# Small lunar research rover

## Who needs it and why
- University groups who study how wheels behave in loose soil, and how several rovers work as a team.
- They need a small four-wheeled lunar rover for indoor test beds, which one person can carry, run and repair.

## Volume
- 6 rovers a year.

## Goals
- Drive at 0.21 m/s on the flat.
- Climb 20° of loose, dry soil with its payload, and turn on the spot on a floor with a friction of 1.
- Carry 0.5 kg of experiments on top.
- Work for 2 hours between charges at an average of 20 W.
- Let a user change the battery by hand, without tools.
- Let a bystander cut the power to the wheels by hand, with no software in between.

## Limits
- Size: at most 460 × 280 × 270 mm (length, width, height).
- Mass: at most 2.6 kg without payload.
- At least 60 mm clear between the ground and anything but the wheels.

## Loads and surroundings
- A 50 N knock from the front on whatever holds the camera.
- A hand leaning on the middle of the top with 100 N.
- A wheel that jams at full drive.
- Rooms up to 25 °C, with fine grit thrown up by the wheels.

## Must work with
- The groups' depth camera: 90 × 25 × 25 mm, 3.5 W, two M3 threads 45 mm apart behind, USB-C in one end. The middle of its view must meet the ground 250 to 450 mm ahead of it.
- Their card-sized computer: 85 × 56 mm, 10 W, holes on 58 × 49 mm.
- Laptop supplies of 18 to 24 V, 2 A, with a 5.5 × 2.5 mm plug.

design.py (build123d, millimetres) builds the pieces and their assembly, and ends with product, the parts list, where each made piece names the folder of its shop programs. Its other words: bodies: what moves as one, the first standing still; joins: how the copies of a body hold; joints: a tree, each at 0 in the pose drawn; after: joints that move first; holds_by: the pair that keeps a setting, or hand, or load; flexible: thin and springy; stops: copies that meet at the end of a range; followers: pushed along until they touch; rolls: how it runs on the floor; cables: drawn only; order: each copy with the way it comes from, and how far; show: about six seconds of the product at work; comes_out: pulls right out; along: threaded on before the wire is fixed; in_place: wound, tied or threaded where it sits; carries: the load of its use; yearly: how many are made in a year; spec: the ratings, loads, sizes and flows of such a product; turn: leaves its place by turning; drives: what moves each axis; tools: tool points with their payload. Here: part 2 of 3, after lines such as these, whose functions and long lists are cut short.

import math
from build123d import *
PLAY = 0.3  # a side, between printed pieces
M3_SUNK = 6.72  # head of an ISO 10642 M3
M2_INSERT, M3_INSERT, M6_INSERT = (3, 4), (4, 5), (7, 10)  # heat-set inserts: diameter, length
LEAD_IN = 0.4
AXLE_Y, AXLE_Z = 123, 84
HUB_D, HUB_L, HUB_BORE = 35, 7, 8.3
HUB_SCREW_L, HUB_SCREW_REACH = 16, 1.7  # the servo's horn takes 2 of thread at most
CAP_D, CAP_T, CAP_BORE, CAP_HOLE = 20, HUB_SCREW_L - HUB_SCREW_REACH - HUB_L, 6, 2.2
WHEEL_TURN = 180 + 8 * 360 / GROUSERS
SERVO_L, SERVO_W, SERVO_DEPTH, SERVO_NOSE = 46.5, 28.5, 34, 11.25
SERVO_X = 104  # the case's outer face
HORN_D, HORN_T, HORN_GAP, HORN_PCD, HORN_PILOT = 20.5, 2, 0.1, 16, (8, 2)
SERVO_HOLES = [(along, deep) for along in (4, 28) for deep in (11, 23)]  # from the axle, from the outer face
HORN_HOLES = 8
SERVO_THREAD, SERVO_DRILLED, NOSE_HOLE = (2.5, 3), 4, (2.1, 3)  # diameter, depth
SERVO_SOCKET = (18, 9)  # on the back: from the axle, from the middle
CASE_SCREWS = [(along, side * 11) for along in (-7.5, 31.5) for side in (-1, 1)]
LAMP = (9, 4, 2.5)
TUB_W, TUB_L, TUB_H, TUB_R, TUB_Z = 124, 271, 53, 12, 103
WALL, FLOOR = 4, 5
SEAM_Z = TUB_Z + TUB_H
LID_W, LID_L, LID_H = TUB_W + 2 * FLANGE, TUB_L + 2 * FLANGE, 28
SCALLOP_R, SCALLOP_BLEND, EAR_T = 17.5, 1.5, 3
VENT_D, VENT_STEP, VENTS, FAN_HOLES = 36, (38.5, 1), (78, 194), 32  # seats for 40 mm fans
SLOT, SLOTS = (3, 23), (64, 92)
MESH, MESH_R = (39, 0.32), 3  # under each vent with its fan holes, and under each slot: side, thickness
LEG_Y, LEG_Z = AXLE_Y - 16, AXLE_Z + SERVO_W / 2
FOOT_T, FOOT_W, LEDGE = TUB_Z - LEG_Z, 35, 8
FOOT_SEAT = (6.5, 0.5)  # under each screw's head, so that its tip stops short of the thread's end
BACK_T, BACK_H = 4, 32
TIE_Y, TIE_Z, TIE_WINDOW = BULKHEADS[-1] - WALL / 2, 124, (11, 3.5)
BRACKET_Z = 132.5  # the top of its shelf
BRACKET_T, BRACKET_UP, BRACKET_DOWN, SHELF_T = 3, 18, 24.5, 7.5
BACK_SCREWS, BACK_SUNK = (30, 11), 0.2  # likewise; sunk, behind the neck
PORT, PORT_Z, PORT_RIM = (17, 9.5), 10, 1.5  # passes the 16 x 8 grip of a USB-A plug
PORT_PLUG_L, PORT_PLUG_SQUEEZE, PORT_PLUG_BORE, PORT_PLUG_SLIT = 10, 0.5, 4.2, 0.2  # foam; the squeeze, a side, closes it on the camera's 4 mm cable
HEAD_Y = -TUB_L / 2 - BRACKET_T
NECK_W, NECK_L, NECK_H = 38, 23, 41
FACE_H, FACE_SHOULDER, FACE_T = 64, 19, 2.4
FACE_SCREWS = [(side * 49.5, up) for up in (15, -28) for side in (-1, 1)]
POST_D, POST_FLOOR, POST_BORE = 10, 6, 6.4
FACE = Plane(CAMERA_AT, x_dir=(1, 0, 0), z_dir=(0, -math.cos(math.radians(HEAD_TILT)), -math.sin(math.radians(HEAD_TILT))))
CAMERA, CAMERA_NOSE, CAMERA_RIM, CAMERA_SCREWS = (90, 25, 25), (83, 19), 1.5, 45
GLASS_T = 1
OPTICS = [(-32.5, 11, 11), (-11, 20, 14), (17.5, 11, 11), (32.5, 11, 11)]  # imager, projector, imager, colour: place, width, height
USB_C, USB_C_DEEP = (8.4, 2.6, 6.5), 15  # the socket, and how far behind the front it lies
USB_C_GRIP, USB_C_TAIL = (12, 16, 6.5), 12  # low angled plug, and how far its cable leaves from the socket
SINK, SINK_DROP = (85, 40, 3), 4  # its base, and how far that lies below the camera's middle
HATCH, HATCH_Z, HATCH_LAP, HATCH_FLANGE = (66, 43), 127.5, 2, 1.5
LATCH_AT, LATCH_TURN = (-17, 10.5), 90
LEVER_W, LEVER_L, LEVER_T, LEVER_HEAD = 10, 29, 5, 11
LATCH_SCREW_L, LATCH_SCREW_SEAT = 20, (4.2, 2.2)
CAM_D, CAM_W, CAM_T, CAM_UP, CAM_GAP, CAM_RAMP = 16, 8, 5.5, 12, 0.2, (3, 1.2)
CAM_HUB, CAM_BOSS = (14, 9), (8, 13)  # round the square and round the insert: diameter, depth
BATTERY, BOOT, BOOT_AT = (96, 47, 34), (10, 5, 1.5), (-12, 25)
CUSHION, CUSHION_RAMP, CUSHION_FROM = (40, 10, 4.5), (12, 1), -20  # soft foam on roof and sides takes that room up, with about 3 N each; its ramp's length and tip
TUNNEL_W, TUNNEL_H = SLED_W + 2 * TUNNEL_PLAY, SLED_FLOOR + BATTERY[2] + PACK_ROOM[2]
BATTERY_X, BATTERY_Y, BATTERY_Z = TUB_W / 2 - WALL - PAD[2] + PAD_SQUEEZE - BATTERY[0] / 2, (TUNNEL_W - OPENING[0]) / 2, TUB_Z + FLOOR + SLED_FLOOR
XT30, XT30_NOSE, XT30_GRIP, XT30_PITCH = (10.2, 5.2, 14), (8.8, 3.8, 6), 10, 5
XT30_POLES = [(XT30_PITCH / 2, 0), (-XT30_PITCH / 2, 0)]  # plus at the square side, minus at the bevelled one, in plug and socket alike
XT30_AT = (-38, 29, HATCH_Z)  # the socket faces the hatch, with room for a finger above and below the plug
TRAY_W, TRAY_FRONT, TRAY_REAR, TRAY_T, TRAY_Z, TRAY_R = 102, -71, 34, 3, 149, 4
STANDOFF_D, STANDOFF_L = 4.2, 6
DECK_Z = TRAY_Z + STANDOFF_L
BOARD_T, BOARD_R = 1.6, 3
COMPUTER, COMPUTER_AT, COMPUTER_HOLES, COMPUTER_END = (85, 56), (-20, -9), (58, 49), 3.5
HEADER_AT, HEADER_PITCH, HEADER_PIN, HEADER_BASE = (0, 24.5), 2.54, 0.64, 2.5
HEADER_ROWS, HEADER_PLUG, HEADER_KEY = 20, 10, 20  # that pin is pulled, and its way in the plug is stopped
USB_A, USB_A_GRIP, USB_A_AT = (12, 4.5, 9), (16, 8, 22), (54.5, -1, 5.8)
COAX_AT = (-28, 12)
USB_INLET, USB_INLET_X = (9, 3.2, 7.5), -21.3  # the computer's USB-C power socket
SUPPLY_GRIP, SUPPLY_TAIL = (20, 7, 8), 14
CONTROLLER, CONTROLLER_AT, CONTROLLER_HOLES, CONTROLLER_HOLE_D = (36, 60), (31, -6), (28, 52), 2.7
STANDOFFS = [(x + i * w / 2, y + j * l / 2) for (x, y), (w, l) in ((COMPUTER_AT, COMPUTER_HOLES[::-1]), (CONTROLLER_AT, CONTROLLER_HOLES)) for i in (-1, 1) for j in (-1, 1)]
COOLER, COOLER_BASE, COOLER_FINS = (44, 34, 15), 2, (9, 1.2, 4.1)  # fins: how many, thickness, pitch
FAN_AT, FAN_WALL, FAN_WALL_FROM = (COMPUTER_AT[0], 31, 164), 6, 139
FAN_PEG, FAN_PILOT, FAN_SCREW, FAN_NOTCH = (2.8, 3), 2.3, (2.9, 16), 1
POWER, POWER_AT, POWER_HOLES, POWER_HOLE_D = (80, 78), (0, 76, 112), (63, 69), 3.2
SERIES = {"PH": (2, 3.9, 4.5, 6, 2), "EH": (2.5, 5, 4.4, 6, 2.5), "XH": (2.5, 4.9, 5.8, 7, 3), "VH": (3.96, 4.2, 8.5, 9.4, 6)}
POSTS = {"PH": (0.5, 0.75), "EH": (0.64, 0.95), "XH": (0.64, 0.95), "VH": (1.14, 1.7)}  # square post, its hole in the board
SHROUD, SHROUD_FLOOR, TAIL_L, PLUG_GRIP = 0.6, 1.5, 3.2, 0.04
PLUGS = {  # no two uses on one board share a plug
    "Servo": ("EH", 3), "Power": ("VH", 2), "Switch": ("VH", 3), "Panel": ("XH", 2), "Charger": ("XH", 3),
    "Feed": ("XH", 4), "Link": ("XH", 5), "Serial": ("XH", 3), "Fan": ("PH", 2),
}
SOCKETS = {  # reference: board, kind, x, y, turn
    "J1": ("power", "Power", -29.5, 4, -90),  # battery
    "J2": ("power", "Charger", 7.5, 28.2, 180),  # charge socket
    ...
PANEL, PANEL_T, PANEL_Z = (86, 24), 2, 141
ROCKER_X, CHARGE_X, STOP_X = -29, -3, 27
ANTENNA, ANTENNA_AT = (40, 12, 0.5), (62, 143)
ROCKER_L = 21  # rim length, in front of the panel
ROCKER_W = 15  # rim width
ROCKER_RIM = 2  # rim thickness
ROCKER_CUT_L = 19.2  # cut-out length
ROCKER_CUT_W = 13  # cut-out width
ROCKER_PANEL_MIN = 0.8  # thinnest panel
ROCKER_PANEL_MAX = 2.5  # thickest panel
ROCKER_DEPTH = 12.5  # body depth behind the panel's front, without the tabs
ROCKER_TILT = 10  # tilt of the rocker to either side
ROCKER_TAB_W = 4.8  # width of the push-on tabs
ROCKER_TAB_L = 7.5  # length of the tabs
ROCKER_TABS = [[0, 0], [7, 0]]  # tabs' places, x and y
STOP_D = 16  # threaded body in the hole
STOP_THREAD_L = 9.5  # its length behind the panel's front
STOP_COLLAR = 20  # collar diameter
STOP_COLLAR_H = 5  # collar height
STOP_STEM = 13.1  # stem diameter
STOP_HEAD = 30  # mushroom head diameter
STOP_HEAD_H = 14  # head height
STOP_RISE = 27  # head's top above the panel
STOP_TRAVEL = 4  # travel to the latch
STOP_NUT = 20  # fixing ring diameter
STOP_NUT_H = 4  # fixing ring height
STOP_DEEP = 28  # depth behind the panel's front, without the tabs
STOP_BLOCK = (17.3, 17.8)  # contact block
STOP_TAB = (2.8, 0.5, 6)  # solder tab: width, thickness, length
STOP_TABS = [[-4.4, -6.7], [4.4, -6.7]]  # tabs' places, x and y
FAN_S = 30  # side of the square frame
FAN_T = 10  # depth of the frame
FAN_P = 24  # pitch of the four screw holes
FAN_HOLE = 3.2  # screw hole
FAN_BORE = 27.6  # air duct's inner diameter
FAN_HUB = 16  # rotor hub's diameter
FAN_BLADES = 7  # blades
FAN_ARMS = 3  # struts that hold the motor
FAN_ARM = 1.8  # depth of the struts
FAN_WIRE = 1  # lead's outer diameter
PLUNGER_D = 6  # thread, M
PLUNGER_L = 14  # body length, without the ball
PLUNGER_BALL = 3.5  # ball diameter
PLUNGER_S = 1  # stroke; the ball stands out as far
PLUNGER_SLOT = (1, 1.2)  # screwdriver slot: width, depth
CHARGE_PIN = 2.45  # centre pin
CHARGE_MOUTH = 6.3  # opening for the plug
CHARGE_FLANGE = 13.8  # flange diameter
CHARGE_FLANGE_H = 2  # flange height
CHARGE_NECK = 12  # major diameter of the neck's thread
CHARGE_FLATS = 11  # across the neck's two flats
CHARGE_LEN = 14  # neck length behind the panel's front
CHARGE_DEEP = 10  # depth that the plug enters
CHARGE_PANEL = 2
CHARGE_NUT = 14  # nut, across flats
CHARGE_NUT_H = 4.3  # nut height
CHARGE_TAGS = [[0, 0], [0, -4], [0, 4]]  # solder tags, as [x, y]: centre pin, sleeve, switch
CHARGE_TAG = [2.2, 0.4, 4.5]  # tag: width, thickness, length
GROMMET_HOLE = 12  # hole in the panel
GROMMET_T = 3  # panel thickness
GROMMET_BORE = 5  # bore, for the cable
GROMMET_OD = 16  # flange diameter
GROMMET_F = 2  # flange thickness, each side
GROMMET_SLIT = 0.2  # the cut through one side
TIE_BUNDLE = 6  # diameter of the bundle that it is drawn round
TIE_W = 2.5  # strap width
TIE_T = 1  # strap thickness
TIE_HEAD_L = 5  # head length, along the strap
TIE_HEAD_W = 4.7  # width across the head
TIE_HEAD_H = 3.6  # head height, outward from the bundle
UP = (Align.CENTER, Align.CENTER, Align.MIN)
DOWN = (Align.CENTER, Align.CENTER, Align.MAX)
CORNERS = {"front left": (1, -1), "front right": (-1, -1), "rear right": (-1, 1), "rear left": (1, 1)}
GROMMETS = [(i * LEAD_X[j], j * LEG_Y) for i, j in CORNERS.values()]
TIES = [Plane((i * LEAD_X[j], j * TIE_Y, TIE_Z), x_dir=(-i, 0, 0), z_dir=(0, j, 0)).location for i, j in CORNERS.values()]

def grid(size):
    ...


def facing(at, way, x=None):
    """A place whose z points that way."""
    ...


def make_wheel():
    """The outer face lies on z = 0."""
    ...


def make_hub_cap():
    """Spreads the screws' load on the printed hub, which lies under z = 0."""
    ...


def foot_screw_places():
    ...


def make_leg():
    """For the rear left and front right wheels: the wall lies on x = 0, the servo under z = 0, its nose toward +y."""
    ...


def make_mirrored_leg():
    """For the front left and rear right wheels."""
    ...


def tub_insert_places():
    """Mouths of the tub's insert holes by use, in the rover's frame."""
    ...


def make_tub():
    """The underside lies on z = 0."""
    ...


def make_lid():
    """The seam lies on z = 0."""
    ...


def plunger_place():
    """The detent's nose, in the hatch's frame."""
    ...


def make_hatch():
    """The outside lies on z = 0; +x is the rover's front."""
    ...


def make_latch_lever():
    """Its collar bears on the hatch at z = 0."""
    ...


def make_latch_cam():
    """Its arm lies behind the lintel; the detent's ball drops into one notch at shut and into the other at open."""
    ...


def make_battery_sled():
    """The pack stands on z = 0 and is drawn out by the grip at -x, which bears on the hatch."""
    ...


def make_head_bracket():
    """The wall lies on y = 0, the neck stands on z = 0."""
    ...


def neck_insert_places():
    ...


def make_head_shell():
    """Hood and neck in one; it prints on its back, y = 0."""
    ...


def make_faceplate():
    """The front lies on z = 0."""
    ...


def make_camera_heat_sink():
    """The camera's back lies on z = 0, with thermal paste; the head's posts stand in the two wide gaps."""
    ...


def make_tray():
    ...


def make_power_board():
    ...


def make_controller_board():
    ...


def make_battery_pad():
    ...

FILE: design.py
def make_port_plug():
    """Slit, to go round the camera's cable; its front end lies on z = 0."""
    with BuildPart() as plug:
        with BuildSketch():
            RectangleRounded(PORT[0] + 2 * PORT_PLUG_SQUEEZE, PORT[1] + 2 * PORT_PLUG_SQUEEZE, 2 + PORT_PLUG_SQUEEZE)
            Circle(PORT_PLUG_BORE / 2, mode=Mode.SUBTRACT)
            Rectangle(PORT_PLUG_SLIT, PORT[1], align=(Align.CENTER, Align.MIN), mode=Mode.SUBTRACT)
        extrude(amount=PORT_PLUG_L)
    return plug.part


def make_battery_cushion():
    """It is glued to the tunnel at y = 0; the pack comes in under its ramp."""
    (length, width, height), (run, tip) = CUSHION, CUSHION_RAMP
    with BuildPart() as cushion:
        with BuildSketch():
            Polygon((0, 0), (0, -tip), (run, -height), (length, -height), (length, 0), align=None)
        extrude(amount=width)
    return cushion.part


# Bought units


def make_lid_mesh():
    """Woven wire, drawn as a plain sheet; it is glued to the lid at z = 0."""
    with BuildPart() as mesh:
        with BuildSketch():
            RectangleRounded(MESH[0], MESH[0], MESH_R)
        extrude(amount=-MESH[1])
    return mesh.part


def plug_body(kind):
    """Length, width and height of the part of a plug that enters its socket."""
    pitch, ends, width, height, _ = SERIES[PLUGS[kind][0]]
    return pitch * (PLUGS[kind][1] - 1) + ends - 2 * SHROUD, width - 2 * SHROUD, height - SHROUD_FLOOR


def make_socket(kind):
    (length, width, depth), (series, ways) = plug_body(kind), PLUGS[kind]
    with BuildPart() as socket:
        Box(length + 2 * SHROUD, width + 2 * SHROUD, depth + SHROUD_FLOOR, align=UP)
        with GridLocations(SERIES[series][0], 0, ways, 1):
            Box(POSTS[series][0], POSTS[series][0], TAIL_L, align=DOWN)
        with Locations((0, 0, SHROUD_FLOOR)):
            Box(length, width, depth, align=UP, mode=Mode.SUBTRACT)
            with Locations((0, width / 2, 0)):
                Box(1.2, 2 * SHROUD, depth, align=UP, mode=Mode.SUBTRACT)  # keyway
    return socket.part


def make_plug(kind):
    """The socket's mouth lies on z = 0."""
    length, width, depth = plug_body(kind)
    with BuildPart() as plug:
        Box(length, width + PLUG_GRIP, depth, align=DOWN)
        chamfer(plug.edges().group_by(Axis.Z)[0], 0.3)
        with Locations((0, width / 2, 0)):
            Box(1, SHROUD, depth, align=DOWN)  # key
        Box(length + 2 * SHROUD, width, SERIES[PLUGS[kind][0]][4], align=UP)
    return plug.part


def servo_thread_places():
    return [facing((along, side * SERVO_W / 2, -deep), (0, side, 0)) for along, deep in SERVO_HOLES for side in (-1, 1)]


def make_servo_case():
    """The axle is z, the outer face lies on z = 0, the tail points to +x."""
    length, width, depth = plug_body("Servo")
    with BuildPart() as case:
        with BuildSketch() as outline:
            with Locations((SERVO_L / 2 - SERVO_NOSE, 0)):
                Rectangle(SERVO_L, SERVO_W)
            chamfer(outline.vertices(), 1.5)
        extrude(amount=-SERVO_DEPTH)
        chamfer(case.edges().group_by(Axis.Z)[0] + case.edges().group_by(Axis.Z)[-1], 0.6)
        with BuildSketch(*[Plane.XY.offset(-z) for z in (8, 27)]):  # seams between the three shells
            with Locations((SERVO_L / 2 - SERVO_NOSE, 0)):
                Rectangle(SERVO_L + 2, SERVO_W + 2)
                Rectangle(SERVO_L - 0.8, SERVO_W - 0.8, mode=Mode.SUBTRACT)
        extrude(amount=-0.4, mode=Mode.SUBTRACT)
        Cylinder(5.05, 7, align=DOWN, mode=Mode.SUBTRACT)  # output bearing
        with Locations(*servo_thread_places()):
            Cylinder(SERVO_THREAD[0] / 2, SERVO_DRILLED, align=DOWN, mode=Mode.SUBTRACT)
        with Locations(*[facing((-SERVO_NOSE, side * 8, -SERVO_HOLES[0][1]), (-1, 0, 0)) for side in (-1, 1)]):
            Cylinder(NOSE_HOLE[0] / 2, NOSE_HOLE[1], align=DOWN, mode=Mode.SUBTRACT)
        with Locations((0, 0, -SERVO_DEPTH)):
            with Locations((LAMP[2] / 2 - SERVO_NOSE, 0)):
                Box(LAMP[2], LAMP[0], LAMP[1], align=UP, mode=Mode.SUBTRACT)
            with Locations(*CASE_SCREWS):
                Cylinder(1, 8, align=UP, mode=Mode.SUBTRACT)
                Cylinder(1.9, 1, align=UP, mode=Mode.SUBTRACT)
            with Locations((SERVO_SOCKET[0], 0)), GridLocations(0, 2 * SERVO_SOCKET[1], 1, 2):  # two bus sockets
                Box(length, width, depth, align=UP, mode=Mode.SUBTRACT)
                Box(1.2, width + 2 * SHROUD, depth, align=UP, mode=Mode.SUBTRACT)
            Cylinder(5, 0.6, align=UP, mode=Mode.SUBTRACT)  # cap of the idler's seat
    return case.part


def make_servo_horn():
    """Its flange runs just clear of the case's face, z = 0."""
    with BuildPart() as horn:
        with Locations((0, 0, HORN_T)):
            Cylinder(5, HORN_T + 6.8, align=DOWN)
            Cylinder(HORN_D / 2, HORN_T - HORN_GAP, align=DOWN)
            Cylinder(HORN_PILOT[0] / 2, HORN_PILOT[1], align=UP)
        chamfer(horn.edges().group_by(Axis.Z)[-1], LEAD_IN)
        with PolarLocations(HORN_PCD / 2, HORN_HOLES):
            Hole(1)
    return horn.part


def make_servo_lamp():
    with BuildPart() as lamp:
        Box(LAMP[2], LAMP[0], LAMP[1], align=UP)
    return lamp.part


def camera_socket_place():
    return facing((CAMERA[0] / 2, 0, -USB_C_DEEP), (1, 0, 0), (0, 1, 0))


def make_camera_case():
    """The front lies on z = 0."""
    with BuildPart() as case:
        with BuildSketch():
            SlotOverall(*CAMERA_NOSE)
        extrude(amount=-FACE_T)
        with BuildSketch(Plane.XY.offset(-FACE_T)):
            SlotOverall(*CAMERA_NOSE)
        with BuildSketch(Plane.XY.offset(-8)):
            SlotOverall(*CAMERA[:2])
        loft()
        with BuildSketch(Plane.XY.offset(-8)):
            SlotOverall(*CAMERA[:2])
        extrude(amount=8 - CAMERA[2])
        chamfer(case.edges().group_by(Axis.Z)[0], 1.5)
        with BuildSketch():
            SlotOverall(CAMERA_NOSE[0] - 2 * CAMERA_RIM, CAMERA_NOSE[1] - 2 * CAMERA_RIM)
        extrude(amount=-GLASS_T, mode=Mode.SUBTRACT)
        for x, _, height in OPTICS:  # lens barrels
            with Locations((x, 0, -GLASS_T)):
                Cylinder(height / 2 - 1.5, 0.7, align=UP)
                Cylinder(height / 2 - 3, 1.4, mode=Mode.SUBTRACT)
        with Locations(facing((0, 0, -CAMERA[2]), (0, 0, -1), (1, 0, 0))):
            with GridLocations(CAMERA_SCREWS, 0, 2, 1):
                Hole(1.5, 4)
        with Locations(camera_socket_place()):
            Box(*USB_C, align=DOWN, mode=Mode.SUBTRACT)
        with Locations(facing((0, -CAMERA[1] / 2, -15), (0, -1, 0))):
            Hole(6.35 / 2, 6)  # 1/4-20 UNC tripod socket
    return case.part


def make_camera_glass():
    with BuildPart() as glass:
        with BuildSketch():
            SlotOverall(CAMERA_NOSE[0] - 2 * CAMERA_RIM, CAMERA_NOSE[1] - 2 * CAMERA_RIM)
            for x, width, height in OPTICS:
                with Locations((x, 0)):
                    RectangleRounded(width, height, height / 2 - 0.1, mode=Mode.SUBTRACT)
        extrude(amount=-GLASS_T)
    return glass.part


def make_camera_plug():
    """Angled USB-C plug; the socket's mouth lies on z = 0 and the cable leaves toward -y."""
    with BuildPart() as plug:
        with Locations((0, -USB_C_TAIL)):
            Box(*USB_C_GRIP, align=(Align.CENTER, Align.MIN, Align.MIN))
        fillet(plug.edges().filter_by(Axis.Y), 2)
        Box(USB_C[0], USB_C[1] + PLUG_GRIP, USB_C[2], align=DOWN)
    return plug.part


def make_supply_plug():
    """Angled USB-C plug; the socket's mouth lies on z = 0 and the wires leave toward -x."""
    with BuildPart() as plug:
        with Locations((-SUPPLY_TAIL, 0)):
            Box(*SUPPLY_GRIP, align=(Align.MIN, Align.CENTER, Align.MIN))
        fillet(plug.edges().filter_by(Axis.X), 2)
        Box(USB_C[0], USB_C[1] + PLUG_GRIP, USB_C[2], align=DOWN)
    return plug.part


def make_usb_plug():
    """USB-A plug; the socket's mouth lies on z = 0."""
    with BuildPart() as plug:
        Box(*USB_A_GRIP, align=UP)
        fillet(plug.edges().filter_by(Axis.Z), 2)
        Box(USB_A[0], USB_A[1] + PLUG_GRIP, USB_A[2], align=DOWN)
    return plug.part


def header_way(n):
    """Where pin n lies, from the header's middle."""
    return ((n - 1) // 2 - (HEADER_ROWS - 1) / 2) * HEADER_PITCH, (0.5 - n % 2) * HEADER_PITCH


def open_ways():
    return [header_way(n) for n in range(1, 2 * HEADER_ROWS + 1) if n != HEADER_KEY]


def inlet_place():
    return facing((USB_INLET_X, -COMPUTER[1] / 2 - 1, BOARD_T + USB_INLET[1] / 2), (0, -1, 0), (1, 0, 0))


def make_computer():
    """Card-sized board with its chips, power socket and 40-pin header; the origin is the middle of its holes, its ports face +x."""
    with BuildPart() as computer:
        with BuildSketch():
            with Locations(((COMPUTER[0] - COMPUTER_HOLES[0]) / 2 - COMPUTER_END, 0)):
                RectangleRounded(*COMPUTER, BOARD_R)
            with Locations(*grid(COMPUTER_HOLES)):
                Circle(2.7 / 2, mode=Mode.SUBTRACT)
        extrude(amount=BOARD_T)
        with Locations((0, 0, BOARD_T)):
            with Locations((-3, 0)):
                Box(15, 15, 2, align=UP)  # processor
            with Locations((13, 0), (25, -12)):
                Box(10, 10, 1, align=UP)  # memory, USB hub
            with Locations(COAX_AT):
                Cylinder(1.3, 2, align=UP)
            with Locations(HEADER_AT):
                Box(HEADER_ROWS * HEADER_PITCH, 2 * HEADER_PITCH, HEADER_BASE, align=UP)
                with Locations(*open_ways()):
                    Box(HEADER_PIN, HEADER_PIN, HEADER_BASE + 6, align=UP)
        with Locations(inlet_place()):
            Box(*USB_INLET, align=DOWN)
            Box(*USB_C, align=DOWN, mode=Mode.SUBTRACT)
    return computer.part


def make_computer_ports():
    """Two stacks of USB sockets and the network socket."""
    x, y, z = USB_A_AT
    with BuildPart() as ports:
        with Locations((x, 0, BOARD_T)):
            with Locations((0, y), (0, y - 18)):
                Box(17.5, 14.5, 16, align=(Align.MAX, Align.CENTER, Align.MIN))
            with Locations((0, 17.75)):
                Box(21, 16, 13.5, align=(Align.MAX, Align.CENTER, Align.MIN))
            with Locations((-12, 0)):
                Box(2, 40, 0.5, align=UP)  # earth strap
        with Locations(*[facing((x, y + dy, z + dz), (1, 0, 0), (0, 1, 0)) for dy in (0, -18) for dz in (0, 8.3)]):
            Box(*USB_A, align=DOWN, mode=Mode.SUBTRACT)
        with Locations(facing((x, 17.75, 8), (1, 0, 0), (0, 1, 0))):
            Box(11.8, 8.5, 10, align=DOWN, mode=Mode.SUBTRACT)
    return ports.part


def make_computer_heat_sink():
    with BuildPart() as sink:
        with Locations((0, 0, BOARD_T + 2)):
            Box(*COOLER[:2], COOLER_BASE, align=UP)
            with GridLocations(0, COOLER_FINS[2], 1, COOLER_FINS[0]):
                Box(COOLER[0], COOLER_FINS[1], COOLER[2], align=UP)
    return sink.part


def make_header_plug():
    """Covers the whole header, and carries only the serial line. Its stopped way lets it on in one place and one way round."""
    with BuildPart() as plug:
        Box(HEADER_ROWS * HEADER_PITCH, 2 * HEADER_PITCH, HEADER_PLUG, align=UP)
        with Locations(*open_ways()):
            Box(HEADER_PIN, HEADER_PIN - PLUG_GRIP, 7, align=UP, mode=Mode.SUBTRACT)
    return plug.part


def make_fan_frame():
    """The air leaves by the face on z = 0, the leads toward -y."""
    with BuildPart() as frame:
        with BuildSketch():
            RectangleRounded(FAN_S, FAN_S, 2.5)
            Circle(FAN_BORE / 2, mode=Mode.SUBTRACT)
            with GridLocations(FAN_P, FAN_P, 2, 2):
                Circle(FAN_HOLE / 2, mode=Mode.SUBTRACT)
        extrude(amount=FAN_T)
        with BuildSketch():  # the motor's base, on its struts
            Circle(FAN_HUB / 2)
            with PolarLocations(0, FAN_ARMS, -90):
                Rectangle(FAN_BORE / 2 + 0.5, 2 * FAN_WIRE + 1.4, align=(Align.MIN, Align.CENTER))
        extrude(amount=FAN_ARM)
    return frame.part


def make_fan_rotor():
    low, high = FAN_ARM + 0.4, FAN_T - 0.5
    with BuildPart() as blade:
        with BuildSketch(Plane.YZ.offset(FAN_HUB / 2 - 1)):
            Polygon((-2.8, low + 0.5), (-1.8, low + 0.5), (2.8, high - 0.5), (1.8, high - 0.5), align=None)
        extrude(amount=(FAN_BORE - FAN_HUB) / 2 + 0.2)
    with BuildPart() as rotor:
        with Locations((0, 0, low)):
            Cylinder(FAN_HUB / 2, high - low, align=UP)
        fillet(rotor.edges().group_by(Axis.Z)[-1], 0.6)
        with PolarLocations(0, FAN_BLADES):
            add(blade.part)
    return rotor.part


def make_plunger_body():
    """The nose lies on z = 0."""
    with BuildPart() as body:
        Cylinder(PLUNGER_D / 2, PLUNGER_L, align=DOWN)
        chamfer(body.edges().filter_by(GeomType.CIRCLE), 0.5)
        Cylinder(PLUNGER_BALL / 2 + 0.05, 0.6 * PLUNGER_L, align=DOWN, mode=Mode.SUBTRACT)  # room for ball and spring
        with Locations((0, 0, -PLUNGER_L)):
            Box(PLUNGER_D, *PLUNGER_SLOT, align=UP, mode=Mode.SUBTRACT)
    return body.part


def make_plunger_ball():
    with BuildPart() as ball:
        with Locations((0, 0, PLUNGER_S - PLUNGER_BALL / 2)):
            Sphere(PLUNGER_BALL / 2)
    return ball.part


def make_battery():
    """Hard case; its two leads leave by a boot in the -x end."""
    with BuildPart() as battery:
        Box(*BATTERY, align=UP)
        fillet(battery.edges().filter_by(Axis.X), 2)
        with Locations(facing((-BATTERY[0] / 2, *BOOT_AT), (-1, 0, 0), (0, 0, 1))):
            Box(*BOOT, align=UP)
    return battery.part


def make_battery_socket():
    """XT30; its mouth lies on z = 0."""
    with BuildPart() as socket:
        Box(*XT30, align=DOWN)
        chamfer(socket.edges().group_by(Axis.Z)[0], LEAD_IN)
        nose = Box(*XT30_NOSE, align=DOWN, mode=Mode.PRIVATE)
        add(nose.chamfer(1, None, nose.edges().filter_by(Axis.Z).group_by(Axis.X)[0]), mode=Mode.SUBTRACT)
    return socket.part


def make_battery_plug():
    """XT30; two bevelled corners key it."""
    with BuildPart() as plug:
        Box(XT30_NOSE[0], XT30_NOSE[1] + PLUG_GRIP, XT30_NOSE[2], align=DOWN)
        chamfer(plug.edges().filter_by(Axis.Z).group_by(Axis.X)[0], 1.2)
        Box(*XT30[:2], XT30_GRIP, align=UP)
    return plug.part


def make_antenna():
    with BuildPart() as antenna:
        Box(*ANTENNA, align=UP)
        with Locations((4 - ANTENNA[0] / 2, 0)):
            Box(6, 3, 3, align=UP)  # feed point
    return antenna.part


def make_rocker_housing():
    with BuildPart() as housing:
        with Locations((0, 0, ROCKER_RIM / 2)):
            Box(ROCKER_L, ROCKER_W, ROCKER_RIM)
        fillet(housing.edges().filter_by(Axis.Z), 1)
        chamfer(housing.faces().sort_by(Axis.Z)[-1].edges(), 0.5)
        with Locations((0, 0, -ROCKER_DEPTH / 2)):
            Box(ROCKER_CUT_L - 0.3, ROCKER_CUT_W - 0.3, ROCKER_DEPTH)
        with BuildSketch(Plane.XZ):  # snap wedges at both ends; their slopes take every panel thickness
            end = ROCKER_CUT_L / 2 - 0.2
            Polygon((end, -ROCKER_PANEL_MIN), (end + 0.75, -ROCKER_PANEL_MAX - 0.4), (end, -ROCKER_DEPTH * 0.65), align=None)
            mirror(about=Plane.YZ)
        extrude(amount=ROCKER_CUT_W * 0.22, both=True)
        with Locations((0, 0, -2.5 - ROCKER_L / 10)):  # well for the rocker
            Box(ROCKER_CUT_L - 2.3, ROCKER_CUT_W - 1.7, ROCKER_L, align=(Align.CENTER, Align.CENTER, Align.MIN), mode=Mode.SUBTRACT)
        with Locations(Location((0, 0, ROCKER_RIM / 2), (90, 0, 0))):
            Cylinder(0.65, ROCKER_CUT_W - 0.8, mode=Mode.SUBTRACT)  # the rocker's pivots snap in here
        with Locations(*[(x, y, -ROCKER_DEPTH - ROCKER_TAB_L / 2) for x, y in ROCKER_TABS]):
            Box(0.8, ROCKER_TAB_W, ROCKER_TAB_L)
        with Locations(*[Location((x, y, -ROCKER_DEPTH - ROCKER_TAB_L * 0.6), (0, 90, 0)) for x, y in ROCKER_TABS]):
            Cylinder(ROCKER_TAB_W / 7, 2, mode=Mode.SUBTRACT)
    return housing.part


def make_rocker_rocker():
    r, slope = ROCKER_CUT_L / 2 - 1.3, math.tan(math.radians(ROCKER_TILT))
    top = ROCKER_RIM / 2 + 0.3  # height of the V's bottom above the pivot
    with BuildPart() as level:
        with BuildSketch(Plane.XZ):
            Circle(r)
            Polygon((0, top), (r, top + r * slope), (r, -2), (-r, -2), (-r, top + r * slope), align=None, mode=Mode.INTERSECT)
        extrude(amount=ROCKER_CUT_W / 2 - 1, both=True)
        with Locations(Location((0, 0, 0), (90, 0, 0))):
            Cylinder(0.6, ROCKER_CUT_W - 0.9)
        with BuildSketch(Plane(Location((0.55 * r, 0, top + 0.55 * r * slope), (0, -ROCKER_TILT, 0)))):
            Rectangle(r * 0.4, 0.6)  # I: on
        extrude(amount=-0.2, mode=Mode.SUBTRACT)
        with BuildSketch(Plane(Location((-0.55 * r, 0, top + 0.55 * r * slope), (0, ROCKER_TILT, 0)))):
            Circle(r * 0.2)  # O: off
            Circle(r * 0.2 - 0.5, mode=Mode.SUBTRACT)
        extrude(amount=-0.2, mode=Mode.SUBTRACT)
    with BuildPart() as rocker:
        with Locations(Location((0, 0, ROCKER_RIM / 2), (0, -ROCKER_TILT, 0))):
            add(level.part)
    return rocker.part


def make_stop_body():
    with BuildPart() as body:
        Cylinder(STOP_COLLAR / 2, STOP_COLLAR_H, align=UP)
        fillet(body.edges().group_by(Axis.Z)[-1], 1.2)
        Cylinder(STOP_D / 2, STOP_THREAD_L, align=DOWN)
        with Locations((0, 0, STOP_COLLAR_H)):
            Hole(STOP_STEM / 2 + 0.15, STOP_TRAVEL + 1)  # the head's stem slides here
    return body.part


def make_stop_button():
    with BuildPart() as head:
        with Locations((0, 0, STOP_RISE)):
            Cylinder(STOP_HEAD / 2, STOP_HEAD_H, align=DOWN)
        fillet(head.edges().group_by(Axis.Z)[-1], STOP_HEAD_H / 2)
        fillet(head.edges().group_by(Axis.Z)[0], 1.5)
        with Locations((0, 0, STOP_COLLAR_H - 0.8)):
            Cylinder(STOP_STEM / 2, STOP_RISE - STOP_COLLAR_H - 2, align=UP)
    return head.part


def make_stop_nut():
    with BuildPart() as nut:
        with BuildSketch(Plane.XY.offset(-PANEL_T)):
            Circle(STOP_NUT / 2)
            with PolarLocations(STOP_NUT / 2, 12):
                Circle(1, mode=Mode.SUBTRACT)
            Circle(STOP_D / 2, mode=Mode.SUBTRACT)
        extrude(amount=-STOP_NUT_H)
    return nut.part


def make_stop_contacts():
    with BuildPart() as contacts:
        with Locations((0, 0, -STOP_THREAD_L)):
            Box(STOP_COLLAR, STOP_COLLAR, 6, align=DOWN)  # coupling on the body's end
            fillet(contacts.edges().filter_by(Axis.Z), 2)
            Box(*STOP_BLOCK, STOP_DEEP - STOP_THREAD_L, align=DOWN)
        with Locations(*[(x, y, -STOP_DEEP) for x, y in STOP_TABS]):
            Box(*STOP_TAB, align=DOWN)
    return contacts.part

def make_charge_body():
    with BuildPart() as body:
        Cylinder(CHARGE_NECK / 2, CHARGE_LEN, align=(Align.CENTER, Align.CENTER, Align.MAX))
        Box(CHARGE_NECK, CHARGE_FLATS, 2 * CHARGE_LEN, mode=Mode.INTERSECT)  # two flats keep it from turning
        Cylinder(CHARGE_FLANGE / 2, CHARGE_FLANGE_H, align=(Align.CENTER, Align.CENTER, Align.MIN))
        chamfer(body.edges().group_by(Axis.Z)[-1], 0.5)
        with Locations((0, 0, CHARGE_FLANGE_H)):
            Cylinder(CHARGE_MOUTH / 2, CHARGE_DEEP, align=(Align.CENTER, Align.CENTER, Align.MAX), mode=Mode.SUBTRACT)
    return body.part


def make_charge_metal():
    wide, thick, long = CHARGE_TAG
    with BuildPart() as metal:
        with Locations((0, 0, CHARGE_FLANGE_H - CHARGE_DEEP)):
            Cylinder(CHARGE_PIN / 2, CHARGE_DEEP - 1, align=(Align.CENTER, Align.CENTER, Align.MIN))
        fillet(metal.edges().group_by(Axis.Z)[-1], 0.3 * CHARGE_PIN)
        for x, y in CHARGE_TAGS:
            with Locations((x, y, -CHARGE_LEN - long / 2)):
                Box(wide, thick, long)
            with Locations(Location((x, y, -CHARGE_LEN - 0.65 * long), (90, 0, 0))):
                Cylinder(0.28 * wide, 2, mode=Mode.SUBTRACT)  # wire eye
    return metal.part


def make_charge_nut():
    with BuildPart() as nut:
        with BuildSketch(Plane.XY.offset(-CHARGE_PANEL)):
            RegularPolygon(CHARGE_NUT / 2, 6, major_radius=False, rotation=30)
            Circle(CHARGE_NECK / 2 + 0.02, mode=Mode.SUBTRACT)
        extrude(amount=-CHARGE_NUT_H)
    return nut.part


def make_grommet_grommet():
    with BuildPart() as grommet:
        with Locations((0, 0, GROMMET_F / 2), (0, 0, -GROMMET_T - GROMMET_F / 2)):
            Cylinder(GROMMET_OD / 2, GROMMET_F)
        fillet(grommet.edges(), 0.4 * GROMMET_F)
        with Locations((0, 0, -GROMMET_T / 2)):
            Cylinder(GROMMET_HOLE / 2, GROMMET_T)  # the groove that the panel sits in
        Hole(GROMMET_BORE / 2)
        fillet(grommet.edges().filter_by(GeomType.CIRCLE).filter_by(lambda e: math.isclose(e.radius, GROMMET_BORE / 2)), 0.2 * GROMMET_F)
        Box(GROMMET_SLIT, GROMMET_OD, GROMMET_OD, align=(Align.CENTER, Align.MIN, Align.CENTER), mode=Mode.SUBTRACT)
    return grommet.part


def make_cable_tie():
    """Closed round y, its tail cut off."""
    r = TIE_BUNDLE / 2
    with BuildPart() as tie:
        with Locations((-r - TIE_T / 2, 0, -r - TIE_HEAD_H / 2)):
            Box(TIE_HEAD_L, TIE_HEAD_W, TIE_HEAD_H)
            fillet(tie.edges().filter_by(Axis.Z), TIE_HEAD_L / 5)
            fillet(tie.faces().sort_by(Axis.Z)[0].edges(), TIE_T / 3)
            Box(TIE_T * 2, TIE_W + 0.6, TIE_HEAD_H, mode=Mode.SUBTRACT)  # the slot for the tail
            Box(TIE_T, TIE_W, TIE_HEAD_H)  # the tail, cut flush
        with BuildSketch(Plane.XZ):  # the strap leaves the head sideways and comes back down into it
            Circle(r + TIE_T)
            with Locations((-(r + TIE_T) / 2, -(r + TIE_T) / 2)):
                Rectangle(r + TIE_T, r + TIE_T)
            Circle(r, mode=Mode.SUBTRACT)
            with Locations((-r / 2, -r / 2)):
                Rectangle(r, r, mode=Mode.SUBTRACT)
        extrude(amount=TIE_W / 2, both=True)
    return tie.part


# Standard parts


def make_cap_screw(d, length):
    """ISO 4762."""
    head, key = {2: (3.8, 1.5), 3: (5.5, 2.5)}[d]
    with BuildPart() as screw:
        Cylinder(head / 2, d, align=UP)
        Cylinder(d / 2, length, align=DOWN)
        chamfer(screw.edges().group_by(Axis.Z)[0] + screw.edges().group_by(Axis.Z)[-1], d / 10)
        with BuildSketch(Plane.XY.offset(d)):
            RegularPolygon(key / 2, 6, major_radius=False)
        extrude(amount=-0.55 * d, mode=Mode.SUBTRACT)
    return screw.part


def make_pan_screw(d, length):
    """ISO 7045, or a tapping screw."""
    head, high = {2: (4, 1.6), 2.5: (5, 2.1), 2.9: (5.5, 2.4)}[d]
    with BuildPart() as screw:
        Cylinder(head / 2, high, align=UP)
        fillet(screw.edges().group_by(Axis.Z)[-1], high / 2)
        Cylinder(d / 2, length, align=DOWN)
        with Locations((0, 0, high)), PolarLocations(0, 2, angular_range=180):
            Box(d, d / 4, high / 2, align=DOWN, mode=Mode.SUBTRACT)
    return screw.part


def make_countersunk_screw(length):
    """ISO 10642 M3."""
    with BuildPart() as screw:
        Cone(1.5, M3_SUNK / 2, 1.86, align=DOWN)
        Cylinder(1.5, length, align=DOWN)
        with BuildSketch():
            RegularPolygon(1, 6, major_radius=False)
        extrude(amount=-1.3, mode=Mode.SUBTRACT)
    return screw.part


def make_ring(bore, outside, length, align=UP):
    """An insert or a clinch standoff."""
    with BuildPart() as ring:
        Cylinder(outside / 2, length, align=align)
        Hole(bore / 2)
    return ring.part


# Places

FLIP = Rot(180, 0, 0)
SERVOS = [facing((i * SERVO_X, j * AXLE_Y, AXLE_Z), (i, 0, 0), (0, -j, 0)) for i, j in CORNERS.values()]
HORNS = [Location((i * SERVO_X, j * AXLE_Y, AXLE_Z), (WHEEL_TURN, 0, 0)) * facing((0, 0, 0), (i, 0, 0), (0, 0, 1)) for i, j in CORNERS.values()]
WHEELS = [horn * Pos(0, 0, HORN_T + HUB_L) for horn in HORNS]
LEGS = [Location((i * TUB_W / 2, j * LEG_Y, LEG_Z), (0, 0, 90 - 90 * i)) for i, j in CORNERS.values()]
SERVO_PLUGS = [facing((i * (SERVO_X - SERVO_DEPTH), j * (AXLE_Y - SERVO_SOCKET[0]), AXLE_Z - SERVO_SOCKET[1]), (-i, 0, 0), (0, 1, 0)) for i, j in CORNERS.values()]
HEAD = Location((0, HEAD_Y, BRACKET_Z))
FRONT = HEAD * FACE.location
CAMERA_BACK = FRONT * Pos(0, 0, -CAMERA[2])
CAMERA_PORT = FRONT * camera_socket_place()
SIDE = facing((-TUB_W / 2, 0, HATCH_Z), (-1, 0, 0), (0, -1, 0))
LATCH = SIDE * Pos(*LATCH_AT)
DETENT = SIDE * plunger_place()
HEEL = (SIDE * Pos(0, PLAY - HATCH[1] / 2, -HATCH_FLANGE)).position
PACK = Location((BATTERY_X, BATTERY_Y, BATTERY_Z))
CUSHIONS = [  # under the tunnel's roof, and on each of its sides
    facing((CUSHION_FROM, BATTERY_Y, TUB_Z + FLOOR + TUNNEL_H), (0, -1, 0), (1, 0, 0)),
    *[facing((CUSHION_FROM, BATTERY_Y + j * TUNNEL_W / 2, BATTERY_Z + BATTERY[2] / 2), (0, 0, j), (1, 0, 0)) for j in (-1, 1)],
]
CARD = Location((*COMPUTER_AT, DECK_Z), (0, 0, -90))
HEADER = CARD * Pos(*HEADER_AT, BOARD_T + HEADER_BASE)
SUPPLY_PORT = CARD * inlet_place()
FAN = facing(FAN_AT, (0, 1, 0), (-1, 0, 0))
USB_PORT = CARD * facing(USB_A_AT, (1, 0, 0), (0, 1, 0))
BOARDS = {"power": Location(POWER_AT), "controller": Location((*CONTROLLER_AT, DECK_Z))}
BATTERY_BOOT = PACK * facing((-BATTERY[0] / 2 - BOOT[2], *BOOT_AT), (-1, 0, 0), (0, 0, 1))
BATTERY_PORT = facing(XT30_AT, (-1, 0, 0), (0, 1, 0))
AERIAL = facing((TUB_W / 2 - WALL, *ANTENNA_AT), (-1, 0, 0), (0, 1, 0))
CHARGE, SWITCH, STOP = (facing((x, TUB_L / 2, PANEL_Z), (0, 1, 0), (-1, 0, 0)) for x in (CHARGE_X, ROCKER_X, STOP_X))
INSERTS = tub_insert_places()
NECK_HOLES = [HEAD * place for place in neck_insert_places()]


def socket_place(ref):
    board, _, x, y, turn = SOCKETS[ref]
    return BOARDS[board] * Location((x, y, BOARD_T), (0, 0, turn))


def plug_place(ref):
    return socket_place(ref) * Pos(0, 0, SERIES[PLUGS[SOCKETS[ref][1]][0]][3])


def refs(kind):
    return [ref for ref, socket in SOCKETS.items() if socket[1] == kind]


if __name__ == "__main__":
    wheel, cap, leg, mirrored_leg = make_wheel(), make_hub_cap(), make_leg(), make_mirrored_leg()
    case, horn, lamp, grommet, tie = make_servo_case(), make_servo_horn(), make_servo_lamp(), make_grommet_grommet(), make_cable_tie()
    socket, plug = {kind: make_socket(kind) for kind in PLUGS}, {kind: make_plug(kind) for kind in PLUGS}
    m3_insert, m2_insert, standoff = make_ring(3, *M3_INSERT, DOWN), make_ring(2, *M2_INSERT, DOWN), make_ring(2.5, STANDOFF_D, STANDOFF_L)
    hub_screw, latch_screw, m3x6, m3x8, m3x10, m3x12 = (make_cap_screw(*size) for size in ((2, HUB_SCREW_L), (2, LATCH_SCREW_L), (3, 6), (3, 8), (3, 10), (3, 12)))
    pan_m2, pan_m25, long_m25, tapping = (make_pan_screw(*size) for size in ((2, 6), (2.5, 6), (2.5, 8), FAN_SCREW))
    sunk_m3, cushion, mesh = make_countersunk_screw(8), make_battery_cushion(), make_lid_mesh()
    assembly = Compound(children=[
        Pos(0, 0, TUB_Z) * make_tub(),  # Tub-1
        Pos(0, 0, SEAM_Z) * make_lid(),  # Lid-1
        *[Pos(x, y, SEAM_Z + LID_H - WALL) * mesh for x, y in grid(VENTS) + grid(SLOTS)],  # Lid mesh
        *[place * wheel for place in WHEELS],  # Wheel
        *[place * cap for place in WHEELS],  # Hub cap
        *[place * leg for place in LEGS[1::2]],  # Leg
        *[place * mirrored_leg for place in LEGS[0::2]],  # Mirrored leg
        *[place * case for place in SERVOS],  # Servo case
        *[place * horn for place in HORNS],  # Servo horn
        *[place * Pos(LAMP[2] / 2 - SERVO_NOSE, 0, -SERVO_DEPTH) * lamp for place in SERVOS],  # Servo lamp
        *[place * Pos(x, y, 1 - SERVO_DEPTH) * FLIP * pan_m2 for place in SERVOS for x, y in CASE_SCREWS],  # Servo case screw
        Pos(0, -TUB_L / 2, BRACKET_Z) * make_head_bracket(),  # Head bracket-1
        HEAD * make_head_shell(),  # Head shell-1
        FRONT * make_faceplate(),  # Faceplate-1
        FRONT * make_camera_case(),  # Camera case-1
        FRONT * make_camera_glass(),  # Camera glass-1
        CAMERA_PORT * make_camera_plug(),  # Camera plug-1
        CAMERA_BACK * Pos(0, -SINK_DROP) * make_camera_heat_sink(),  # Camera heat sink-1
        SIDE * make_hatch(),  # Hatch-1
        LATCH * make_latch_lever(),  # Latch lever-1
        LATCH * Pos(0, 0, -WALL - CAM_GAP) * make_latch_cam(),  # Latch cam-1
        DETENT * Pos(0, 0, -PLUNGER_L) * FLIP * make_ring(PLUNGER_D, *M6_INSERT, DOWN),  # Detent insert-1
        DETENT * make_plunger_body(),  # Detent-1
        DETENT * make_plunger_ball(),  # Detent ball-1
        PACK * make_battery(),  # Battery-1
        PACK * make_battery_sled(),  # Battery sled-1
        BATTERY_PORT * make_battery_plug(),  # Battery plug-1
        BATTERY_PORT * make_battery_socket(),  # Battery socket-1
        facing((TUB_W / 2 - WALL, BATTERY_Y, BATTERY_Z + BATTERY[2] / 2), (-1, 0, 0), (0, 1, 0)) * make_battery_pad(),  # Battery pad-1
        *[place * Pos(0, 0, -CUSHION[1] / 2) * cushion for place in CUSHIONS],  # Battery cushion
        facing((0, 1 - BRACKET_T - TUB_L / 2, BRACKET_Z + PORT_Z), (0, 1, 0), (1, 0, 0)) * make_port_plug(),  # Port plug-1
        Pos(0, 0, TRAY_Z) * make_tray(),  # Tray-1
        *[Pos(x, y, TRAY_Z) * standoff for x, y in STANDOFFS],  # Standoff
        CARD * make_computer(),  # Computer-1
        CARD * make_computer_ports(),  # Computer ports-1
        CARD * make_computer_heat_sink(),  # Computer heat sink-1
        FAN * make_fan_frame(),  # Fan-1
        FAN * make_fan_rotor(),  # Fan rotor-1
        HEADER * make_header_plug(),  # Header plug-1
        SUPPLY_PORT * make_supply_plug(),  # Supply plug-1
        USB_PORT * make_usb_plug(),  # USB plug-1
        BOARDS["controller"] * make_controller_board(),  # Controller board-1
        BOARDS["power"] * make_power_board(),  # Power board-1
        *[socket_place(ref) * socket["Servo"] for ref in refs("Servo")],  # Servo socket
        *[socket_place(ref) * socket["Link"] for ref in refs("Link")],  # Link socket
        socket_place("J1") * socket["Power"],  # Power socket-1
        socket_place("J2") * socket["Charger"],  # Charger socket-1
        socket_place("J3") * socket["Switch"],  # Switch socket-1
        socket_place("J4") * socket["Feed"],  # Feed socket-1
        socket_place("J5") * socket["Panel"],  # Panel socket-1
        socket_place("J12") * socket["Serial"],  # Serial socket-1
        socket_place("J14") * socket["Fan"],  # Fan socket-1
        *[place * plug["Servo"] for place in [*map(plug_place, refs("Servo")), *SERVO_PLUGS]],  # Servo plug
        *[plug_place(ref) * plug["Link"] for ref in refs("Link")],  # Link plug
        plug_place("J1") * plug["Power"],  # Power plug-1
        plug_place("J2") * plug["Charger"],  # Charger plug-1
        plug_place("J3") * plug["Switch"],  # Switch plug-1
        plug_place("J4") * plug["Feed"],  # Feed plug-1
        plug_place("J5") * plug["Panel"],  # Panel plug-1
        plug_place("J12") * plug["Serial"],  # Serial plug-1
        plug_place("J14") * plug["Fan"],  # Fan plug-1
        AERIAL * make_antenna(),  # Antenna-1
        SWITCH * make_rocker_housing(),  # Main switch-1
        SWITCH * make_rocker_rocker(),  # Main switch rocker-1
        STOP * make_stop_body(),  # Stop button body-1
        STOP * make_stop_button(),  # Stop button-1
        STOP * make_stop_nut(),  # Stop button nut-1
        STOP * make_stop_contacts(),  # Stop button contacts-1
        CHARGE * make_charge_body(),  # Charge socket-1
        CHARGE * make_charge_metal(),  # Charge socket contacts-1
        CHARGE * make_charge_nut(),  # Charge socket nut-1
        *[Pos(x, y, TUB_Z) * FLIP * grommet for x, y in GROMMETS],  # Grommet
        *[place * tie for place in TIES],  # Cable tie
        *[place * m3_insert for place in INSERTS["leg"]],  # Leg insert
        *[place * m3_insert for place in INSERTS["bracket"]],  # Bracket insert
        *[place * m3_insert for place in INSERTS["lid"] + INSERTS["tray"] + INSERTS["board"]],  # Post insert
        *[place * m3_insert for place in NECK_HOLES],  # Neck insert
        *[FRONT * Pos(x, y, -FACE_T) * m2_insert for x, y in FACE_SCREWS],  # Face insert
        LATCH * Pos(0, 0, -WALL - CAM_GAP - CAM_BOSS[1]) * FLIP * m2_insert,  # Latch insert-1
        *[place * Rot(0, 0, 90 * k) * Pos(HORN_PCD / 2, 0, CAP_T) * hub_screw for place in WHEELS for k in range(4)],  # Hub screw
        *[Pos(i * (TUB_W / 2 + x), j * (LEG_Y + y), LEG_Z + FOOT_T + FOOT_SEAT[1]) * long_m25 for i, j in CORNERS.values() for x, y in foot_screw_places()],  # Foot screw
        *[place * Pos(0, 0, BACK_T) * m3x10 for place in INSERTS["leg"]],  # Leg screw
        *[place * Pos(0, 0, BRACKET_T) * m3x8 for place in INSERTS["bracket"][:2]],  # Bracket screw
        *[place * Pos(0, 0, BRACKET_T - BACK_SUNK) * sunk_m3 for place in INSERTS["bracket"][2:]],  # Back screw
        *[place * Pos(0, 0, SHELF_T) * m3x12 for place in NECK_HOLES],  # Neck screw
        *[CAMERA_BACK * Pos(i * CAMERA_SCREWS / 2, 0, -SINK[2] - POST_FLOOR) * FLIP * m3x12 for i in (-1, 1)],  # Camera screw
        *[FAN * Pos(i * FAN_P / 2, FAN_P / 2, FAN_T) * tapping for i in (-1, 1)],  # Fan screw
        *[FRONT * Pos(x, y) * pan_m2 for x, y in FACE_SCREWS],  # Face screw
        *[place * Pos(0, 0, EAR_T) * sunk_m3 for place in INSERTS["lid"]],  # Lid screw
        *[place * Pos(0, 0, TRAY_T) * m3x8 for place in INSERTS["tray"]],  # Tray screw
        *[place * Pos(0, 0, BOARD_T) * m3x6 for place in INSERTS["board"]],  # Board screw
        *[Pos(x, y, DECK_Z + BOARD_T) * pan_m25 for x, y in STANDOFFS],  # Deck screw
        LATCH * Pos(0, 0, LEVER_T - LATCH_SCREW_SEAT[1]) * latch_screw,  # Latch screw-1
    ])



def route(corners, radius):
    """A cable's points and directions along straight runs with rounded corners."""
    corners = [Vector(c) for c in corners]
    ways = [(b - a).normalized() for a, b in zip(corners, corners[1:])]
    points = [(corners[0], ways[0])]
    for corner, before, after in zip(corners[1:], ways, ways[1:]):
        setback = radius * math.tan(math.radians(before.get_angle(after)) / 2)
        points += [(corner - before * setback, before), (corner + after * setback, after)]
    points.append((corners[-1], ways[-1]))
    return [["frame", [round(v, 2) for v in at], [round(v, 3) for v in way]] for at, way in points]


def pins(place, count, pitch):
    """Where the wires leave a plug, and which way."""
    return [((place * Pos((k - (count - 1) / 2) * pitch, 0)).position, place.z_axis.direction) for k in range(count)]


def tags(place, spots, depth):
    """The tips of the tags behind a socket or switch."""
    return [pins(place * Pos(x, y, -depth) * FLIP, 1, 0)[0] for x, y in spots]


def plug_pins(place, kind):
    series, count = PLUGS[kind]
    return pins(place * Pos(0, 0, SERIES[series][4]), count, SERIES[series][0])


def board_pins(ref):
    return plug_pins(plug_place(ref), SOCKETS[ref][1])


def header_pins(*numbers):
    return [pins(HEADER * Pos(*header_way(n), HEADER_PLUG), 1, 0)[0] for n in numbers]


def loom(d, colours, starts, lead_out, corners, lead_in, ends, stagger=0, across=(0.75, 0.75, 0.75), bend=3.6):
    """Wires side by side: straight out of one plug, through the corners, straight into the other."""
    wires = []
    for k, (colour, (a, a_way), (b, b_way)) in enumerate(zip(colours, starts, ends)):
        aside = Vector(across) * (k - (len(colours) - 1) / 2) * d
        through = route([a, a + a_way * (lead_out + k * stagger), *[Vector(c) + aside for c in corners], b + b_way * lead_in, b], bend * d)
        wires.append({"d": d, "finish": f"{colour} plastic", "through": through})
    return wires


def servo_lead(corner, ref, onward):
    """A loop under the floor, up through the grommet and the tie, and onward to the power board."""
    n = list(CORNERS).index(corner)
    (i, j), (x, y) = CORNERS[corner], GROMMETS[n]
    loop = [(x + i * 14, y, 73), (x + i * 4, y, 79), (x, y, 88)] if j < 0 else [(x + i * 6, y, 81), (x, y, 90)]
    tied = j * (TIE_Y - 0.8)
    rise = [(x, y, TIE_Z - 14), (x, tied, TIE_Z - 5), (x, tied, TIE_Z + 13)]
    return loom(1.4, ["black"] * 3, plug_pins(SERVO_PLUGS[n], "Servo"), 8, loop + rise + onward, 13, board_pins(ref), across=(i, 0, 1))


PAIR = ["red", "black"]
GUTTER_X = (TRAY_W + TUB_W - 2 * WALL) / 4
CHANNEL_Y, CHANNEL_Z = HEAD_Y - 11, BRACKET_Z + NECK_H + 5.5
# Rails
#   Battery: 11.1 V, 5 Ah -> XT30 plug and socket, leads of 1.3 mm2 -> J1 -> 10 A fuse -> J3 -> main switch, 10 A.
#   Charging: any supply of 18 to 24 V, 2 A, such as a laptop's -> J2 -> resettable fuse -> blocking diode -> the power board's charger, 2 A up to 12.6 V -> 4 A fuse -> 10 A fuse.
#     The charger holds 12.6 V at the pack until its timer ends, and the pack balances its own cells meanwhile. The socket's pin is dead, and a reversed supply passes nothing.
#   Motor rail: 11.1 V, 5.2 A with all four at their current limit, from the power board's MOSFET. Its gate is pulled on, gently, through the stop button (J5) and the controller's enable line, in series.
#     Releasing the button starts nothing: the servos wake with their torque off, and the controller, which has found their bus silent, waits for a new start.
#   Logic rail: 5 V, 5 A, from the step-down converter -> 4 A fuse -> J4, two pairs of 3 A pins -> the computer's USB-C inlet (3 A with the camera); and, each by a 0.5 A fuse, -> J10, the controller, which makes 3.3 V, and J14, the fan (0.14 A).
# Drives: each servo has its own H-bridge and encoder, and no brake; it is limited to 1.3 A (2.1 A at stall without the limit). Supply and serial bus reach it by three wires of 0.4 mm2 from J6 to J9, each behind a resettable fuse that holds 1.5 A and trips at 3 A.
# Sensors: the camera takes 5 V, 0.7 A by its USB cable from the computer; the inertial sensor is on the controller, which talks to the computer by J12.
# Wires are soldered to the XT30 socket and to the tags in the rear wall, and sleeved; all others are crimped or moulded into their plugs.
CABLES = [
    # Both front leads pass under the tray and then beside it on the tunnel's roof, clear of its screws and of the latch.
    *servo_lead("front left", "J6", [(44, -79, 134), (44, -56, 134), (GUTTER_X, -47, 136), (GUTTER_X, -38, 151), (GUTTER_X, 33, 151), (GUTTER_X, 38, 135)]),
    *servo_lead("front right", "J7", [(-34, -86, 137), (40, -73, 141), (44, -57, 141), (GUTTER_X, -51, 142), (GUTTER_X, -44, 155.5), (GUTTER_X, 45, 155.5), (-14, 48, 144)]),
    *servo_lead("rear right", "J8", [(-47, 96, 137), (-49, 66, 137)]),
    *servo_lead("rear left", "J9", [(47, 96, 137), (49, 66, 137)]),
    # The pack's leads hang slack behind the hatch, under the latch and over the sled's grip.
    *loom(2.2, PAIR, pins(BATTERY_BOOT, 2, XT30_PITCH), 8, [(-52.5, -4, 129), (-55, 12, 120)], 8, [pins(BATTERY_PORT * Pos(x, y, XT30_GRIP), 1, 0)[0] for x, y in XT30_POLES], across=(0, 0, 1.6), bend=3.2),
    *loom(2.2, PAIR, tags(BATTERY_PORT, XT30_POLES, XT30[2]), 13, [(-8, 56, 131), (-15, 70, 147)], 18, board_pins("J1"), 5, (0.6, 0, -2.2)),
    *loom(2.2, PAIR, tags(SWITCH, ROCKER_TABS[::-1], ROCKER_DEPTH + ROCKER_TAB_L), 12, [], 10, board_pins("J3")[::2], -4),
    *loom(1.4, PAIR, tags(CHARGE, CHARGE_TAGS[:2], CHARGE_LEN + CHARGE_TAG[2]), 5, [], 13, board_pins("J2")[::2]),
    *loom(1.2, ["yellow"] * 2, tags(STOP, STOP_TABS[::-1], STOP_DEEP + STOP_TAB[2]), 4, [], 8, board_pins("J5")),
    *loom(1.4, ["red", "red", "black", "black"], pins(SUPPLY_PORT * facing((-SUPPLY_TAIL, 0, SUPPLY_GRIP[2] / 2), (-1, 0, 0), (0, 0, -1)), 4, 1.5), 35, [], 35, board_pins("J4"), -2.5),
    *loom(FAN_WIRE, PAIR, pins(FAN * facing((0, -FAN_S / 2, FAN_ARM), (0, -1, 0), (-1, 0, 0)), 2, 1.2 * FAN_WIRE), 12, [], 10, board_pins("J14")),
    *loom(1.1, ["red", "black", "white", "yellow", "blue"], board_pins("J10"), 43, [], 6, board_pins("J11"), 1.6),
    *loom(1.1, ["black", "green", "white"], board_pins("J12"), 7, [], 6, header_pins(14, 8, 10), 2),
    *loom(1.1, ["grey"], pins(AERIAL * Pos(4 - ANTENNA[0] / 2, 0, 3), 1, 0), 10, [(38, 40, 158), (12, 32, 163), (6, 20, 165)], 6, pins(CARD * Pos(*COAX_AT, BOARD_T + 2), 1, 0)),
    # The camera's cable runs back beside the heat sink, under it to the middle and down the neck.
    *loom(4, ["black"], pins(CAMERA_PORT * facing((0, -USB_C_TAIL, USB_C_GRIP[2] / 2), (0, -1, 0)), 1, 0), 20.9,
          [(CAMERA[0] / 2 + 2.2, CHANNEL_Y, CHANNEL_Z), (0, CHANNEL_Y, CHANNEL_Z), (0, CHANNEL_Y, BRACKET_Z + PORT_Z), (0, -118, BRACKET_Z + PORT_Z)],
          12, pins(USB_PORT * Pos(0, 0, USB_A_GRIP[2]), 1, 0), bend=3.05),
]


def copies(name, first, last=None):
    """Copies 1 to first, or first to last."""
    return [f"{name}-{n}" for n in (range(first, last + 1) if last else range(1, first + 1))]


def put(names, way, travel):
    return {"put": names, "from": list(way), "travel": travel}


def thread(d, pitch, start, end, male=False):
    return {"male": male, "d": d, "pitch": pitch, "from": list(start), "to": list(end)}


def printed(folder, material="PETG", finish="#8b8d90 plastic"):
    return {"folder": folder, "material": material, "finish": finish}


def unit(name, material, finish, grams, threads=None):
    return {"bought": name, "material": material, "finish": finish, "grams": grams, **({"threads": threads} if threads else {})}


def socket_copy(ref):
    return f"{SOCKETS[ref][1]} socket-{refs(SOCKETS[ref][1]).index(ref) + 1}"


def plug_copy(ref):
    return socket_copy(ref).replace("socket", "plug")


SERVO = "smart servo actuator XM430-W350, 11.1 V 2.1 A, 353:1, 3.8 N m, with magnetic encoder, driver and current limit"
DEPTH_CAMERA = "stereo depth camera 90 x 25 x 25, USB 3, 5 V 0.7 A"
CARD_COMPUTER = "single-board computer 85 x 56 with USB 3 and radio, 5 V 10 W"
MAIN_SWITCH = "rectangular rocker switch 21 x 15, cut-out 19.2 x 13, 1-pole, 10 A"
STOP_SWITCH = "emergency stop button 16 mm, 30 mm head, twist release, 1 NC"
AXIAL_FAN = "axial fan 30 x 30 x 10, 5 V, 7 m3/h"
BALL_PLUNGER = "ball plunger M6 x 14, slot, steel, 7 to 14 N"
CHARGE_SOCKET = "DC barrel socket, panel 5.5 x 2.5, M12, 24 V 5 A"
AMPS = {"PH": 2, "EH": 3, "XH": 3, "VH": 10}
WHEEL_PEAK = 2.3
LEG_COPIES = ["Mirrored leg-1", "Leg-1", "Mirrored leg-2", "Leg-2"]
ABOVE, BELOW, AHEAD, BEHIND, RIGHT, LEFT = (0, 0, 1), (0, 0, -1), (0, -1, 0), (0, 1, 0), (-1, 0, 0), (1, 0, 0)
OUT, IN, HATCH_AWAY = tuple(FACE.z_dir), tuple(-FACE.z_dir), (-0.8, 0, 0.6)


def four(name, n):
    """The four copies at wheel n."""
    return copies(name, 4 * n - 3, 4 * n)


def drive_steps(n, side):
    return [
        put(four("Leg insert", n), (side, 0, 0), 15),
        {"group": f"drive {n}", "steps": [
            {"put": [f"Servo case-{n}", f"Servo horn-{n}", f"Servo lamp-{n}", *four("Servo case screw", n)]},
            put([f"Servo plug-{n + 4}"], (-side, 0, 0), 15),
            put([LEG_COPIES[n - 1]], ABOVE, 20),
            put(four("Foot screw", n), ABOVE, 60)]},
        put([f"@drive {n}"], (side, 0, 0), 50),
        put(four("Leg screw", n), (side, 0, 0), 50),
    ]


def wheel_steps(n, side):
    return [put([f"Wheel-{n}"], (side, 0, 0), 50), put([f"Hub cap-{n}"], (side, 0, 0), 15), put(four("Hub screw", n), (side, 0, 0), 25)]


WHEEL_LIST = [(n, name, side, end) for n, (name, (side, end)) in enumerate(CORNERS.items(), 1)]

product = {
    "name": "Four-wheeled lunar research rover",
    "yearly": 6,
    "pieces": {
        "Tub": printed("tub", "PA12", "#77797c plastic"),  # sintered, being longer than the filament printer's bed
        "Lid": printed("lid", "PA12"),  # likewise
        "Wheel": printed("wheel"),
        "Leg": printed("leg"),
        "Mirrored leg": printed("mirrored_leg"),
        "Head bracket": printed("head_bracket", finish="#5f6164 plastic"),
        "Head shell": printed("head_shell"),
        "Faceplate": printed("faceplate"),
        "Hatch": printed("hatch", "PA12", "#77797c plastic"),
        "Latch lever": printed("latch_lever", "PA12"),  # sintered with the tub, since a layered journal would shear under a thumb
        "Latch cam": printed("latch_cam", "PA12"),
        "Battery sled": printed("battery_sled", "PA12"),
        "Camera heat sink": {"folder": "camera_heat_sink", "material": "aluminium 6061-T6", "finish": "black anodised aluminium"},
        "Hub cap": {"folder": "hub_cap", "material": "aluminium 6061-T6", "finish": "aluminium"},
        "Tray": {"folder": "tray", "material": "aluminium 5052-H32", "finish": "aluminium"},
        "Battery pad": {"folder": "battery_pad", "material": "foam", "finish": "black foam"},
        "Battery cushion": {"folder": "battery_cushion", "material": "foam", "finish": "dark grey foam"},
        "Port plug": {"folder": "port_plug", "material": "foam", "finish": "black foam"},
        "Power board": {"folder": "power_board", "material": "FR4", "finish": "green plastic"},
        "Controller board": {"folder": "controller_board", "material": "FR4", "finish": "green plastic"},
        "Servo case": unit(SERVO, "aluminium", "#3c3e41 paint", 77, [thread(SERVO_THREAD[0], 0.45, p.position, (p * Pos(0, 0, -SERVO_THREAD[1])).position) for p in servo_thread_places()]),
        "Servo horn": unit(SERVO, "aluminium", "#2c2d2f paint", 4, [thread(2, 0.4, (x, y, HORN_T), (x, y, HORN_GAP)) for x, y, _ in (p.position for p in PolarLocations(HORN_PCD / 2, HORN_HOLES))]),
        "Servo lamp": unit(SERVO, "PC", "white plastic", 0.1),
        "Servo case screw": unit(SERVO, "steel", "zinc steel", 0.2),
